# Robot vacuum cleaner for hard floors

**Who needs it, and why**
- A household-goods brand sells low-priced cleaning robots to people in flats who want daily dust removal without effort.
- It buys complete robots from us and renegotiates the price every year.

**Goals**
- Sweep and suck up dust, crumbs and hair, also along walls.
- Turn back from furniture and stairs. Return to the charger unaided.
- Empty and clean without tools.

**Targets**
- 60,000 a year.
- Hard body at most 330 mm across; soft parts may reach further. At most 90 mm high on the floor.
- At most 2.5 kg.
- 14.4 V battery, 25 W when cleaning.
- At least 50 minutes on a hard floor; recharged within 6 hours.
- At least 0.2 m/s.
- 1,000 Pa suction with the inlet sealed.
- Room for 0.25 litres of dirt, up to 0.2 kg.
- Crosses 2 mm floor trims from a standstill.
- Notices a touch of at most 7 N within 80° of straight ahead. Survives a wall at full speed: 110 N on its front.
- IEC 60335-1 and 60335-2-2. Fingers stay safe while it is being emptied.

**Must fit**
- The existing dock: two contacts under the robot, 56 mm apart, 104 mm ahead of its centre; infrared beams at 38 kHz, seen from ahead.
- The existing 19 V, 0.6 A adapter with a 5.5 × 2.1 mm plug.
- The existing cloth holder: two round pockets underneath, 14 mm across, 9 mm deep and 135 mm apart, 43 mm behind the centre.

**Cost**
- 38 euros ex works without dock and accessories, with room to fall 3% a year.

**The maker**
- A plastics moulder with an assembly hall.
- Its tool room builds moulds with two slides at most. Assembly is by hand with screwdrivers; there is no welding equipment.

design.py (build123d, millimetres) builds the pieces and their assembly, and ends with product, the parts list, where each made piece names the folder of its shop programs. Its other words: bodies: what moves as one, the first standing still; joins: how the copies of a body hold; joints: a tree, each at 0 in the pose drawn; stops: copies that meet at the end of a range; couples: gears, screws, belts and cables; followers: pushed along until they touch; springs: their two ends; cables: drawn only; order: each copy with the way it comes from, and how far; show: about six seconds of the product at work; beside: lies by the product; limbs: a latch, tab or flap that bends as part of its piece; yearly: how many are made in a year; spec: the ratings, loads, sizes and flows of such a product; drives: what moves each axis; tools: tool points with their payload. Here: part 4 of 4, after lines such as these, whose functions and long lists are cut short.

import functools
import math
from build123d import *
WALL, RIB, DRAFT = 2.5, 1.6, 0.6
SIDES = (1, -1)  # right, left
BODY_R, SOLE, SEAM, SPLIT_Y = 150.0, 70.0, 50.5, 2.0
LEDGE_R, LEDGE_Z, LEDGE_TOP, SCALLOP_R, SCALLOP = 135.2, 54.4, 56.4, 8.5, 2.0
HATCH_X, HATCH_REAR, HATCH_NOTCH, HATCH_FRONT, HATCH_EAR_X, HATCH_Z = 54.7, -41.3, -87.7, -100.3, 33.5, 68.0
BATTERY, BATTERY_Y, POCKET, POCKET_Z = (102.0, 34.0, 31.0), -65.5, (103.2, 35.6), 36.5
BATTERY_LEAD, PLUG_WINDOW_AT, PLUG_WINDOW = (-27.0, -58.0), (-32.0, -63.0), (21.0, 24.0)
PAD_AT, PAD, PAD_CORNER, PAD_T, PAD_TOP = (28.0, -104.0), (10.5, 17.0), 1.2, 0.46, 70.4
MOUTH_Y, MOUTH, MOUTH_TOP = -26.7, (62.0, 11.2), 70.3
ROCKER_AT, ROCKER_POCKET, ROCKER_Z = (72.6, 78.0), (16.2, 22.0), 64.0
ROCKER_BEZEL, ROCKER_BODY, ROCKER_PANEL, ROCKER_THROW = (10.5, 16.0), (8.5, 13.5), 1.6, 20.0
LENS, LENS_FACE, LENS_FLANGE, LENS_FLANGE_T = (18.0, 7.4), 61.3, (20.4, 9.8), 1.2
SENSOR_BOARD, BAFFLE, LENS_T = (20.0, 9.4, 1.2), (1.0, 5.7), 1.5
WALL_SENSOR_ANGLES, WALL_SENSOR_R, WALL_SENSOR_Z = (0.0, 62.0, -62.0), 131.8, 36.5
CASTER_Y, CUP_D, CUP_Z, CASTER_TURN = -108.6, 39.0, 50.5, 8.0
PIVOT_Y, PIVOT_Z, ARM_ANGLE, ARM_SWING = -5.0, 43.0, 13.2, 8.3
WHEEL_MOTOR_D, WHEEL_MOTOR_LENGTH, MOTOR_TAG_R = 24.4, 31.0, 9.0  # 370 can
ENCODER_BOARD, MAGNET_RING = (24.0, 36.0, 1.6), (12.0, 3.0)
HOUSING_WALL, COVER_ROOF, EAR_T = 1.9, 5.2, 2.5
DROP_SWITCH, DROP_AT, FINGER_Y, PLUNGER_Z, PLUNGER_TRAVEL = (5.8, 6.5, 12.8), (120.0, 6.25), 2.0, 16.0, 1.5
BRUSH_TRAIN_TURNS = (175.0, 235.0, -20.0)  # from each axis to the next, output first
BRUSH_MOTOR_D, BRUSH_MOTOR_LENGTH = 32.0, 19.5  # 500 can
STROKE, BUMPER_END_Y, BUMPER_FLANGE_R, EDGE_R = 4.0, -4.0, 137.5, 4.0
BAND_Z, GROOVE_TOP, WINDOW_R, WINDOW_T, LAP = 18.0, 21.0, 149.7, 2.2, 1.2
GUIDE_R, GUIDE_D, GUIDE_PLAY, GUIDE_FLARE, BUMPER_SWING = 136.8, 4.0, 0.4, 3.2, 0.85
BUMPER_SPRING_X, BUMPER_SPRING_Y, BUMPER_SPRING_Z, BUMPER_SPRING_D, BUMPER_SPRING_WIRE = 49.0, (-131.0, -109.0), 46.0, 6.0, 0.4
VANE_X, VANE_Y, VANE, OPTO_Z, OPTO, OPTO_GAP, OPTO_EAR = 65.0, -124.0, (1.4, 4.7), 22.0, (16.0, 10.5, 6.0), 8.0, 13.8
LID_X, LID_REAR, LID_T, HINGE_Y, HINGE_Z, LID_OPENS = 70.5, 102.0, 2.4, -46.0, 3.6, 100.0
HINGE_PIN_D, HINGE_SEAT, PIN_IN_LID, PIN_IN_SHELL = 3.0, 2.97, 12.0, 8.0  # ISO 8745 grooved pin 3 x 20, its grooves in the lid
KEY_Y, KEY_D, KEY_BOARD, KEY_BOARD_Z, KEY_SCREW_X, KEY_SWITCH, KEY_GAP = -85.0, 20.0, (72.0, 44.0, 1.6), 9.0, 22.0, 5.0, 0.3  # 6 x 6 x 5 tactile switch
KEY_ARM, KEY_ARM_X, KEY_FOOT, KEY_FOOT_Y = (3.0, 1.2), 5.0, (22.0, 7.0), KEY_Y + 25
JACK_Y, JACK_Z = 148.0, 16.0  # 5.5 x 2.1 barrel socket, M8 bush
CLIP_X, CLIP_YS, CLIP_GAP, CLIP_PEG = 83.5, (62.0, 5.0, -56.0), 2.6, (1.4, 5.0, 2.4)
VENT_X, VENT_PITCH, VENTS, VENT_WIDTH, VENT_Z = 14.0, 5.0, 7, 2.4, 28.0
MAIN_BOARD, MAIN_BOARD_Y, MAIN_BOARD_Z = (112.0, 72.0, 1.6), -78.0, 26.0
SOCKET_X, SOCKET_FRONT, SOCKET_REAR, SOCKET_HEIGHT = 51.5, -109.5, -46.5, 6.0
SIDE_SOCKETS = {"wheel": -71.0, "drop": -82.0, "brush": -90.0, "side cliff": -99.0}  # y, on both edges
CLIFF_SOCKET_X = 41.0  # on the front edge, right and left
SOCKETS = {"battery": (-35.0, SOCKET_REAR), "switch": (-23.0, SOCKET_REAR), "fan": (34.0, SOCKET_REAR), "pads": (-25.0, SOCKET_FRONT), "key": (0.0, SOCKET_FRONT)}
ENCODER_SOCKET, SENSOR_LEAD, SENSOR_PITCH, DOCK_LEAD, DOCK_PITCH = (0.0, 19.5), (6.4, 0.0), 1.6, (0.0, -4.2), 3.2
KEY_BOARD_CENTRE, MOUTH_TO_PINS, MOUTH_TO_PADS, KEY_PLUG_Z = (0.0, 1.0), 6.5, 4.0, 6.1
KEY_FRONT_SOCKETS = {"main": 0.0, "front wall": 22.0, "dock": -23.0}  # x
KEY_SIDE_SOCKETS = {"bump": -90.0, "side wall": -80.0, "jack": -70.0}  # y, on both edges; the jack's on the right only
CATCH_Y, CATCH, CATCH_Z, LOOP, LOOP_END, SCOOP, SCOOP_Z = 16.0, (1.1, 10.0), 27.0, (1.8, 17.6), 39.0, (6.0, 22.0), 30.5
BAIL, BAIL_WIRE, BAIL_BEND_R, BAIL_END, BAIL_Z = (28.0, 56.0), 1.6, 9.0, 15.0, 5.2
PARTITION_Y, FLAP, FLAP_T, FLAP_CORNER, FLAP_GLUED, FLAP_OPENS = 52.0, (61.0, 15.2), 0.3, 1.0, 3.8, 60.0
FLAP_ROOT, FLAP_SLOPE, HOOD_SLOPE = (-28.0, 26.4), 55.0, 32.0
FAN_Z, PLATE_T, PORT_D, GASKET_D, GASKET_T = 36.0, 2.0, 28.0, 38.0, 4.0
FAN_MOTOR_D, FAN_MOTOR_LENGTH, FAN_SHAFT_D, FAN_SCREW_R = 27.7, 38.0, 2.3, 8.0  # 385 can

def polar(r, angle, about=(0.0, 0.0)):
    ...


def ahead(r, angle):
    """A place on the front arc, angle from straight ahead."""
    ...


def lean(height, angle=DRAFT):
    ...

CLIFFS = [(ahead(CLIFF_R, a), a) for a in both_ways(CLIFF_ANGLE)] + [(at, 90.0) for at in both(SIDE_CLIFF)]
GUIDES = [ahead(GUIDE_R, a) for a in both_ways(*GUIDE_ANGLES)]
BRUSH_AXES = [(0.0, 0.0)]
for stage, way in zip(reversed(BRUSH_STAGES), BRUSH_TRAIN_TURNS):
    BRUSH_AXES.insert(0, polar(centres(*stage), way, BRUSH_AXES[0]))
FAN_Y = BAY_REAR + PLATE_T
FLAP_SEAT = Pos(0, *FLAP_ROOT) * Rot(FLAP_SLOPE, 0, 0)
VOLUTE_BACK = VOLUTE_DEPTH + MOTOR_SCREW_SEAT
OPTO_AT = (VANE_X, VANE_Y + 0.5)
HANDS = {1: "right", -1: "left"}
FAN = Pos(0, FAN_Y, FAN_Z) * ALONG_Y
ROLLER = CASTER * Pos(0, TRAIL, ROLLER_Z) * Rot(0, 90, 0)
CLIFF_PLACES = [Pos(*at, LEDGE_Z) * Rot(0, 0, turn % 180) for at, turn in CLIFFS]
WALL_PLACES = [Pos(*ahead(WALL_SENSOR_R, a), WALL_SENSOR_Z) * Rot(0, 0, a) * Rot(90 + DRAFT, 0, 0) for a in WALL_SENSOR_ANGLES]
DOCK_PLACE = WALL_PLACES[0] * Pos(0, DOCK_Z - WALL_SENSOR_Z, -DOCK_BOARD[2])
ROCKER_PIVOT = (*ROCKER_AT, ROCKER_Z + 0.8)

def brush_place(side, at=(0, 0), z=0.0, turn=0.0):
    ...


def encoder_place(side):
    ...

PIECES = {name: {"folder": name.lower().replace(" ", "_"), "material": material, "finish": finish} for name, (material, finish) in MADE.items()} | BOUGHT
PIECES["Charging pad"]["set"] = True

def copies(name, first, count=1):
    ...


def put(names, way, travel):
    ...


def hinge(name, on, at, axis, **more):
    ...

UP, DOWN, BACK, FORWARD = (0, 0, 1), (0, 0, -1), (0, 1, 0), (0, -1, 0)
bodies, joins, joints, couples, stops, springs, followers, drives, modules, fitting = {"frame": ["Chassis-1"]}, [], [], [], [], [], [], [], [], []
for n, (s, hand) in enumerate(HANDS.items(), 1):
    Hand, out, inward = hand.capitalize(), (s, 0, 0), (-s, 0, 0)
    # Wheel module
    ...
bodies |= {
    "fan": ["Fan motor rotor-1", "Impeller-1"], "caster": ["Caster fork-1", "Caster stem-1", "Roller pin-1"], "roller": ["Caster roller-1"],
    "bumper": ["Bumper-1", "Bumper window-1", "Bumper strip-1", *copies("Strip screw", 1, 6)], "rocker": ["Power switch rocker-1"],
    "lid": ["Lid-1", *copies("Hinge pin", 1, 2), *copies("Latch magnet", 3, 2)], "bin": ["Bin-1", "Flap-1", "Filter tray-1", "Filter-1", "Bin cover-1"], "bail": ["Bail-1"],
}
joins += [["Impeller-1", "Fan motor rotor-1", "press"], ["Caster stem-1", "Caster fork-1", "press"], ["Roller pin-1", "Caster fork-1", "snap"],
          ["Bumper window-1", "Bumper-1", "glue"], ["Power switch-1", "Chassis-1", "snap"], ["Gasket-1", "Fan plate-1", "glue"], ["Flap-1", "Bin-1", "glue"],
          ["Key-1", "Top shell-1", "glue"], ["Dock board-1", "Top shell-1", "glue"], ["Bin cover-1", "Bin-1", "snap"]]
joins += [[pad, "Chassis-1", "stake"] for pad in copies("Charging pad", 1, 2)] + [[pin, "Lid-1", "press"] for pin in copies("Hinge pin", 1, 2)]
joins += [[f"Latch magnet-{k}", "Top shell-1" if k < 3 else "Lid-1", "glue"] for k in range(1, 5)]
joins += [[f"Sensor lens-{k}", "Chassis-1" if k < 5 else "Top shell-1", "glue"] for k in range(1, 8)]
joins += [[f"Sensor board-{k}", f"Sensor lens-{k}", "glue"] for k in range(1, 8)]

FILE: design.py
joints += [
    hinge("fan", "frame", FAN.position, FORWARD),
    # The stem's head keeps the caster in; only the roller pulls out for cleaning
    hinge("caster", "frame", (0, CASTER_Y, CUP_Z - 4), UP),
    hinge("roller", "caster", ROLLER.position, (*polar(1, CASTER_TURN), 0)),
    hinge("rocker", "frame", ROCKER_PIVOT, (1, 0, 0), range=[-ROCKER_THROW, 0], holds_by=["Power switch rocker-1", "Power switch-1"]),
    # Two pairs of magnets keep the lid shut with 9 N, 6 N at its rear edge; open, it leans on its tongues
    hinge("lid", "frame", (0, HINGE_Y, HINGE_Z), (-1, 0, 0), range=[0, LID_OPENS], lifted=True, holds_by="hand"),
    # Struck on a flank, the bumper swings about its far side pin: half its stroke at the middle, and all of its turn
    {"name": "bumper", "type": "turn-slide", "on": "frame", "moves": "bumper", "at": [0, GUIDES[-1][1], LEDGE_TOP], "axis": BACK, "about": UP,
     "range": {"slide": [0, STROKE], "turn": [-BUMPER_SWING, BUMPER_SWING]}, "after": {"bumper.slide": STROKE / 2}},
    {"name": "bin", "type": "slide", "on": "frame", "moves": "bin", "at": [0, 0, FAN_Z], "axis": DOWN, "range": [0, 72], "comes_out": True, "lifted": True, "after": {"lid": LID_OPENS}, "holds_by": ["Gasket-1", "Bin-1"]},
    hinge("bail", "bin", (0, CATCH_Y, BAIL_Z), BACK, range=[0, 180], after={"lid": LID_OPENS}, lifted=True, slack=True),
]
stops += [{"joint": "bumper.slide", "at": at, "between": ["Bumper strip-1", "Chassis-1"]} for at in (0, STROKE)]
stops.append({"joint": "lid", "at": LID_OPENS, "between": ["Lid-1", "Top shell-1"]})
springs += [{"copy": f"Bumper spring-{n}", "from": ["bumper", [s * BUMPER_SPRING_X, BUMPER_SPRING_Y[0], BUMPER_SPRING_Z]],
             "to": ["frame", [s * BUMPER_SPRING_X, BUMPER_SPRING_Y[1], BUMPER_SPRING_Z]]} for n, s in enumerate(SIDES, 1)]
KEY_ROOT = KEY_FOOT_Y - KEY_FOOT[1] / 2 - 1
limbs = [
    {"name": "flap", "of": "Flap-1", "box": [[-FLAP[0], FLAP_ROOT[0] + FLAP_T, FLAP_ROOT[1] - 1], [FLAP[0], 0, FLAP_ROOT[1] + FLAP[1]]],
     "at": list((FLAP_SEAT * Pos(0, 0, -FLAP_T / 2)).position), "axis": [-1, 0, 0], "range": [0, FLAP_OPENS]},
    {"name": "key", "of": "Key-1", "box": [[-KEY_D, KEY_Y - KEY_D, 0], [KEY_D, KEY_ROOT, KEY_BOARD_Z]],
     "at": [0, KEY_ROOT, WALL + KEY_ARM[1] / 2], "axis": [-1, 0, 0], "range": [0, 1.5]},
]
# 7 mN m at 0.9 A, and 12 at the bridge's limit of 1.5 A
drives.append({"joint": "fan", "by": ["Fan motor-1", "Fan motor rotor-1"], "rated": 0.007, "peak": 0.012, "speed": 84000})

for k, behind in enumerate([DOWN] * len(CLIFFS) + [(*ahead(-1, a), 0) for a in WALL_SENSOR_ANGLES], 1):
    modules.append({"group": f"sensor {k}", "steps": [{"put": [f"Sensor lens-{k}"]}, put(f"Light baffle-{k}", behind, 10), put(f"Sensor board-{k}", behind, 10)]})
modules += [
    {"group": "fan", "steps": [
        {"put": ["Volute-1"]}, put(["Fan motor-1", "Fan motor rotor-1"], BACK, 30), put(copies("Fan motor screw", 1, 2), FORWARD, 20), put("Impeller-1", FORWARD, 20),
        put("Fan plate-1", FORWARD, 15), put(copies("Volute screw", 1, 4), FORWARD, 15), put("Gasket-1", FORWARD, 10)]},
    {"group": "caster", "steps": [{"put": ["Caster fork-1"]}, {"group": "roller", "steps": [{"put": ["Caster roller-1"]}, put("Roller pin-1", (*polar(1, CASTER_TURN), 0), 25)]}, put("@roller", UP, 15)]},
    {"group": "top", "steps": [
        {"put": ["Top shell-1"]}, put(copies("Latch magnet", 1, 2), DOWN, 10),
        {"group": "lid", "steps": [{"put": ["Lid-1"]}, put(copies("Latch magnet", 3, 2), UP, 10)]}, put("@lid", DOWN, 15),
        *({"put": [f"Hinge pin-{n}"], "path": [[s * (PIN_IN_LID + 1), 0, 0], [0, 0, 30]]} for n, s in enumerate(SIDES, 1)),
        put("Key-1", UP, 15), put("Key board-1", UP, 15), put(copies("Key board screw", 1, 2), UP, 15),
        put(copies("Bump switch", 1, 2), UP, 30), put(copies("Bump switch screw", 1, 2), UP, 30), put("Dock board-1", BACK, 10), *(put(f"@sensor {k}", UP, 20) for k in (5, 6, 7)),
        put("Charging jack-1", BACK, 20), put("Jack nut-1", FORWARD, 15)]},
    {"group": "bumper", "steps": [{"put": ["Bumper-1"]}, put("Bumper window-1", UP, 10)]},
    {"group": "bin", "steps": [{"put": ["Bin-1"]}, put("Flap-1", DOWN, 25), put("Filter tray-1", DOWN, 20), put("Filter-1", DOWN, 15), put("Bin cover-1", DOWN, 35), {"put": ["Bail-1"], "in_place": "opened"}]},
]
# Each hub is injection-moulded round its core and tufts
modules += [{"group": f"side brush {n}", "steps": [{"put": [f"Brush core-{n}", *copies("Brush tuft", 3 * n - 2, 3)]}, {"put": [f"Brush hub-{n}"], "in_place": "poured"}]} for n in (1, 2)]
# The top shell is wired aside, and its one lead is plugged in while it lies ahead of the chassis
order = [
    *modules, {"put": ["Chassis-1"]}, put(copies("Charging pad", 1, 2), UP, 12), put(["Power switch-1", "Power switch rocker-1"], UP, 25),
    *(put(f"@sensor {k}", DOWN, 60) for k in (1, 2, 3, 4)), put("@caster", UP, 30), put("Caster stem-1", DOWN, 45), *fitting,
    put("@fan", DOWN, 70), put(copies("Fan screw", 1, 2), DOWN, 45), put("Main board-1", DOWN, 30), put(copies("Board screw", 1, 4), DOWN, 30), put("@bin", DOWN, 72),
    put("@top", DOWN, 55), put(copies("Shell screw", 1, 8) + copies("Side screw", 1, 2), UP, 55),
    put(copies("Bumper spring", 1, 2), FORWARD, 35), put("@bumper", FORWARD, 160), put("Bumper strip-1", UP, 50), put(copies("Strip screw", 1, 6), UP, 20),
    put("Scraper blade-1", UP, 10), put("Scraper carrier-1", UP, 12), put(copies("Scraper screw", 1, 5), UP, 15), put("Battery-1", UP, 40),
    {"put": ["Battery hatch-1"], "turn": {"at": [0, HATCH_REAR, HATCH_Z], "axis": [1, 0, 0], "angle": -12}, "path": [[0, -1.8, 0.3], [0, 0, 20]]}, put(copies("Hatch screw", 1, 2), UP, 20),
    *(put(f"@side brush {n}", UP, 20) for n in (1, 2)),
]


# ---------------------------------------------------------------- cables

BEND, POWER_WIRE, MOTOR_WIRE, SIGNAL_WIRE = 3.8, 1.4, 1.1, 0.8  # bend radius in diameters; diameters
ZH_PITCH, PH_PITCH, XH_PITCH = 1.5, 2.0, 2.5  # JST sockets; EH and XA have the pitch of XH
TWO, THREE = ("red", "black"), ("red", "black", "white")
PLUG_Z = MAIN_BOARD_Z - MAIN_BOARD[2] - SOCKET_HEIGHT
LOFT, DECK_GAP, BAY_SIDE, BAY_AHEAD, BOARD_AHEAD = 11.5, (WALL + COVER_ROOF) / 2, 62.8, -39.2, -117.0  # where the wires run
UNDER_HINGE, OVER_PLUG, LOOP_YS, LOOP_ZS = 23.5, 17.0, (-113.0, -57.0), (13.2, 19.5, 15.2)


def wire(d, colour, corners, starts_on="frame"):
    """Straight runs and round bends through the corners."""
    corners = [Vector(c) for c in corners]
    ways = [(b - a).normalized() for a, b in zip(corners, corners[1:])]
    points = [(corners[0], ways[0])]
    for corner, way, onward in zip(corners[1:], ways, ways[1:]):
        reach = max(lean(BEND * d, way.get_angle(onward) / 2), d)
        points += [(corner - way * reach, way), (corner + onward * reach, onward)]
    points.append((corners[-1], ways[-1]))
    through = [[starts_on if k < 3 else "frame", [round(v, 2) for v in at], [round(v, 3) for v in way]] for k, (at, way) in enumerate(points)]
    return {"d": d, "finish": f"{colour} plastic", "through": through}


def carried(step, corners, d):
    """The step from wire to wire at each corner, as a flat band keeps it round the bends; after the first the wires lie close."""
    steps = [step]
    for a, b, c in zip(corners, corners[1:], corners[2:]):
        way, onward = (b - a).normalized(), (c - b).normalized()
        step -= way * step.dot(way)
        step = step.normalized() * 1.3 * d if steps[1:] else step
        step -= way * (step.dot(onward) / (1 + way.dot(onward)))
        steps.append(step)
    return steps


def band(d, colours, step, corners, pitch, starts_on="frame"):
    """Wires side by side from pin 1 on, from terminals a step apart to a plug of that pitch; they twist on their longest run."""
    corners = [Vector(c) for c in corners]
    run = max(range(2, len(corners)), key=lambda k: (corners[k] - corners[k - 1]).length)
    first, last = carried(Vector(step), corners, d)[:run], carried(Vector(pitch), corners[::-1], d)[: len(corners) - run][::-1]
    way = (corners[run] - corners[run - 1]).normalized()
    across_way = first[-1].cross(way)
    if across_way.dot(last[0].cross(way)) < 0:
        corners.insert(run, (corners[run - 1] + corners[run]) / 2)
        first.append(across_way.normalized() * math.copysign(1.6 * d, across_way.dot(last[0])))
    middle = (len(colours) - 1) / 2
    return [wire(d, colour, [c + v * (k - middle) for c, v in zip(corners, first + last)], starts_on) for k, colour in enumerate(colours)]


def loom(d, colours, step, corners, socket, pitch, level=LOFT, starts_on="frame"):
    """A band that ends in an upright socket of the main board."""
    return band(d, colours, step, [*corners, (*socket, level), (*socket, PLUG_Z)], pitch, starts_on)


def from_sensor(place, level):
    """The step between a sensor board's wires, and their corners from its back down to that level."""
    back = Plane(place * Pos(*SENSOR_LEAD, -LENS_FLANGE_T - SENSOR_BOARD[2]))
    out = back.origin - back.z_dir * 7
    return -back.y_dir * SENSOR_PITCH, [back.origin, *([out] if abs(back.z_dir.Z) < 0.5 else []), (out.X, out.Y, level)]


def key_loom(d, colours, step, corners, socket, side=0, pitch=PH_PITCH):
    """A band that ends in a socket on the key board's front edge, or on that side."""
    if side:
        x, y = side * KEY_MOUTH_X, KEY_SIDE_SOCKETS[socket]
        return band(d, colours, step, [*corners, (x + side * 9, y, KEY_PLUG_Z), (x, y, KEY_PLUG_Z)], (0, -side * pitch))
    x, y = KEY_FRONT_SOCKETS[socket], KEY_MOUTH_Y
    return band(d, colours, step, [*corners, (x, y - 9, KEY_PLUG_Z), (x, y, KEY_PLUG_Z)], ALONG_EDGE)


# Rails: battery, NiMH 14.4 V, 2.5 A at most, through a 2.5 A fuse, the rocker, which cuts every drive, and a latch to VM.
#   The start key sets the latch and the controller holds it; it lets go when the robot stands idle or the pack falls to 12 V,
#   and 12 uA are left. VM, pads or jack give 5 V (78M05, 0.05 A), and that 3.3 V (AMS1117, 0.05 A).
#   Pads or jack bring 19 V, and charge the pack ahead of the rocker with a constant 0.28 A up to 18 V: 4 to 5 hours.
#   It draws 22 W at most in a run. On a hard floor, with the fan at four fifths of its speed, it draws 13 W: 65 minutes.
# Wheel motors: a DRV8870 bridge each, limited to 0.33 A; with their Hall encoders, on VM, five wires each, looped for the arm's swing.
# Fan, 0.9 A: a third DRV8870, limited to 1.5 A, and two wires to a 3 A plug. Brush motors, 0.12 A: an AO3400A low-side switch and two wires each.
#   The controller reads the shunts of fan and brushes, and stops a jammed one.
# Cliff and wall sensors: three wires each, for the pulsed 3.3 V of the lamp, ground, and the signal to an analogue input of the STM32F030.
# Bump switches, three wires, drop switches, two, and the dock's receivers, four: to digital inputs.
# Leads with unlike pins have unlike plugs: JST ZH on the drop and bump switches, EH on the pads, XA on the rocker, XH on battery and fan, PH on the rest.
# All leads of the top shell end on its key board. From there one ribbon of 15 wires reaches the main board,
#   in a loop 130 long; 100 are needed while the shell lies ahead of the chassis.
ALONG_EDGE, ALONG_SIDE, XH = (-PH_PITCH, 0), (0, PH_PITCH), (XH_PITCH, 0)
KEY_MOUTH_X, KEY_MOUTH_Y = KEY_BOARD[0] / 2 - 0.2, KEY_Y + KEY_BOARD_CENTRE[1] - KEY_BOARD[1] / 2 + 0.2
RIBBON = ("GND", "+3V3", "R_WALL", "R_BUMP", "R_DOCK", "WALL", "IR", "L_WALL", "L_DOCK", "L_BUMP", "REMOTE", "LAMP", "KEY", "GND", "JACK")
ribbon = [
    (KEY_MOUTH_Y, KEY_PLUG_Z), (LOOP_YS[0], KEY_PLUG_Z), (LOOP_YS[0], LOOP_ZS[0]), (LOOP_YS[1], LOOP_ZS[0]), (LOOP_YS[1], LOOP_ZS[1]),
    (SOCKET_FRONT + 14, LOOP_ZS[1]), (SOCKET_FRONT + 7, LOOP_ZS[2]), (SOCKET_FRONT, LOOP_ZS[2]), (SOCKET_FRONT, PLUG_Z)]
fan_end, dock = FAN_Y + VOLUTE_BACK + FAN_MOTOR_LENGTH + 3, (DOCK_PLACE * Pos(*DOCK_LEAD)).position
under_board, tab_y = (POCKET_Z - 2.2 + MAIN_BOARD_Z) / 2, PAD_AT[1] - PAD[1] / 2 + 2.5
(pad_x, pad_y), (plug_x, plug_y) = SOCKETS["pads"], SOCKETS["battery"]
from_pad = lambda x: [(x, tab_y, SOLE - WALL - PAD_T), (x, tab_y, 56), (x, BOARD_AHEAD, 48), (x, BOARD_AHEAD, 36)]
to_pads = lambda x: [(x, BOARD_AHEAD - 1.5, LOFT), (x, pad_y, LOFT), (x, pad_y, PLUG_Z)]
from_fan = [(0, fan_end, FAN_Z), (0, fan_end + 9, FAN_Z), (8, fan_end + 9, 49), (26, fan_end + 4, 48), (24, 108, UNDER_HINGE)]
beside_bay = lambda x, start, end: [(x, start, UNDER_HINGE), (x, 30, UNDER_HINGE), (x, 15, OVER_PLUG), (x, -12, OVER_PLUG), (x, -27, UNDER_HINGE), (x, end, UNDER_HINGE)]
step, corners = from_sensor(WALL_PLACES[0], 20)
cables = [
    # The battery's lead lies in a loop under the pocket, long enough to lift the pack out and pull its plug
    *band(MOTOR_WIRE, THREE, (0, -XH_PITCH), [(*BATTERY_LEAD, POCKET_Z), *((x, y, under_board) for x, y in (BATTERY_LEAD, (0, BATTERY_LEAD[1]), (0, -78), (plug_x, -78), (plug_x, plug_y - 9)))], XH),
    *loom(POWER_WIRE, ("red", "orange"), (0, 7), [(*ROCKER_AT, ROCKER_Z - 15), (*ROCKER_AT, 31), (BAY_SIDE + 1, 62, 31), *beside_bay(BAY_SIDE + 1, 46, BAY_AHEAD), (20, BAY_AHEAD, UNDER_HINGE), (-10, BAY_AHEAD, LOFT)],
          SOCKETS["switch"], XH),
    *loom(POWER_WIRE, TWO, (2 * MOTOR_TAG_R, 0), [*from_fan, *beside_bay(BAY_SIDE + 5, 85, -43), (50, -43, UNDER_HINGE - 1.5), (48, -59, LOFT), (SOCKETS["fan"][0], -59, LOFT)],
          SOCKETS["fan"], (-XH_PITCH, 0)),
    wire(MOTOR_WIRE, "red", [*from_pad(PAD_AT[0]), (pad_x + XH_PITCH / 2, BOARD_AHEAD, 36), *to_pads(pad_x + XH_PITCH / 2)]),
    wire(MOTOR_WIRE, "black", [*from_pad(-PAD_AT[0]), *to_pads(pad_x - XH_PITCH / 2)]),
    *(wire(SIGNAL_WIRE, "grey" if k else "red", [((len(RIBBON) // 2 - k) * PH_PITCH, y, z) for y, z in ribbon]) for k in range(len(RIBBON))),
    *key_loom(MOTOR_WIRE, TWO, (4, 0), [(0, JACK_Y - 13, JACK_Z), (0, 128, JACK_Z), (40, 128, 9), (CLIP_X, 108, 8), (CLIP_X, 82, 8), *((CLIP_X, y, DECK_GAP) for y in (72, -64)), (70, KEY_SIDE_SOCKETS["jack"], DECK_GAP)], "jack", 1),
    *key_loom(SIGNAL_WIRE, THREE, step, corners, "front wall"),
    *key_loom(SIGNAL_WIRE, ("white", "red", "black", "yellow"), (-DOCK_PITCH, 0), [dock, (0, dock.Y + 7, dock.Z), (0, dock.Y + 7, 12), (-16, dock.Y + 8, KEY_PLUG_Z)], "dock"),
]
for n, s in enumerate(SIDES):
    side = {name: (s * SOCKET_X, y) for name, y in SIDE_SOCKETS.items()}
    plug = Plane(encoder_place(s) * Pos(*ENCODER_SOCKET, ENCODER_BOARD[2] + SOCKET_HEIGHT))
    tags = Plane(brush_place(s, BRUSH_AXES[0], -BRUSH_MOTOR_LENGTH - 3, s * BRUSH_TRAIN_TURNS[2]))
    x, (_, y, z), drop_x, drop_y = s * BAY_SIDE, plug.origin, s * DROP_AT[0], DROP_AT[1] + DROP_SWITCH[1] / 2
    bump_x, bump_y = s * (VANE_X - OPTO[0] / 2 + 2.2), OPTO_AT[1] + OPTO[1]
    wheel_y, drop_end, brush_y, cliff_y = SIDE_SOCKETS.values()
    (front_step, front), (side_step, flank), (wall_step, wall) = from_sensor(CLIFF_PLACES[n], LOFT), from_sensor(CLIFF_PLACES[n + 2], 9), from_sensor(WALL_PLACES[n + 1], 18)
    cables += [
        *loom(SIGNAL_WIRE, ("green", "blue", *THREE), plug.x_dir * PH_PITCH, [plug.origin, (x, y, z), (x, y, 52), (x, -24, 52), (x, -30, 30), (x, wheel_y, 30), (x, wheel_y, LOFT)],
              side["wheel"], ALONG_SIDE, starts_on=f"{HANDS[s]} arm"),
        *loom(MOTOR_WIRE, TWO, tags.x_dir * 2 * MOTOR_TAG_R, [tags.from_local_coords(p) for p in ((0, 0, 0), (0, 0, -6), (0, -14, -6))] + [(x, brush_y, LOFT + 1)],
              side["brush"], ALONG_SIDE, LOFT + 1),
        *loom(SIGNAL_WIRE, ("yellow", "black"), ALONG_EDGE, [(drop_x, drop_y, PLUNGER_Z), (drop_x, drop_y + 12, PLUNGER_Z), (drop_x, drop_y + 12, DECK_GAP), (drop_x, -22, DECK_GAP), (s * 106, -34, 9), (s * 72, drop_end + 8, 9)],
              side["drop"], (0, ZH_PITCH), 9),
        *loom(SIGNAL_WIRE, THREE, front_step, front, (s * CLIFF_SOCKET_X, SOCKET_FRONT), ALONG_EDGE),
        *loom(SIGNAL_WIRE, THREE, side_step, [*flank, (s * 129.5, 0, 9), (s * 129.5, -22, 9), (s * 78, cliff_y + 11, 9), (s * 63, cliff_y + 2, 9)], side["side cliff"], ALONG_SIDE, 9),
        *key_loom(SIGNAL_WIRE, THREE, (-1.1, 0), [(bump_x, bump_y, OPTO_Z + 4), (bump_x, bump_y + 6, OPTO_Z + 4), (bump_x, bump_y + 6, KEY_PLUG_Z)], "bump", s, ZH_PITCH),
        *key_loom(SIGNAL_WIRE, THREE, wall_step, [*wall, (s * 104, -68, KEY_PLUG_Z), (s * 90, KEY_SIDE_SOCKETS["side wall"], KEY_PLUG_Z)], "side wall", s),
    ]

product = {
    "name": "Redmond robot vacuum cleaner",
    "yearly": 60000,
    "pieces": PIECES,
    "bodies": bodies,
    "joins": joins,
    "joints": joints,
    "stops": stops,
    "couples": couples,
    "followers": followers,
    "springs": springs,
    "limbs": limbs,
    "drives": drives,
    "tools": [{"on": "Bin-1", "at": [0, MOUTH_Y, MOUTH_TOP], "payload_kg": 0.2}],
    "cables": cables,
    "order": order,
    # The side brushes are packed loose; in use they click on the stubs and turn with them
    "beside": copies("Brush hub", 1, 2) + copies("Brush core", 1, 2) + copies("Brush tuft", 1, 6),
    "show": [
        {"move": {"rocker": -ROCKER_THROW, "right arm": -ARM_SWING, "left arm": -ARM_SWING}, "seconds": 0.8},
        {"move": {"right wheel": -360, "left wheel": -360, "right brush": -720, "left brush": 720, "fan": 3600, "flap": FLAP_OPENS, "roller": -1300}, "seconds": 2, "steady": True},
        {"move": {"bumper.slide": STROKE}, "seconds": 0.3},
        {"move": {"bumper.slide": 0, "right wheel": -540, "left wheel": -180, "right brush": -1170, "left brush": 1170, "fan": 5900, "caster": -80, "roller": -2000}, "seconds": 1.3, "steady": True},
        {"move": {"right wheel": -720, "left wheel": -360, "right brush": -1530, "left brush": 1530, "fan": 7700, "caster": 0, "roller": -2700}, "seconds": 1, "steady": True},
        {"move": {"right arm": 0, "left arm": 0, "flap": 0, "rocker": 0}, "seconds": 0.6},
    ],
    "spec": {
        "grams": 2000, "volts": 14.4, "watts": 25,
        "loads": [{"on": "Bumper window-1", "newtons": 110, "way": list(BACK), "at": [0, -WINDOW_R, WALL_SENSOR_Z]}],  # a wall, met at full speed
        "flows": [{"of": "air", "bar": 0.01, "in": [0, MOUTH_Y, MOUTH_TOP - 2], "out": [-VENT_X - 3 * VENT_PITCH, BODY_R - 4, VENT_Z + 8], "open": {"flap": FLAP_OPENS}}],
    },
}
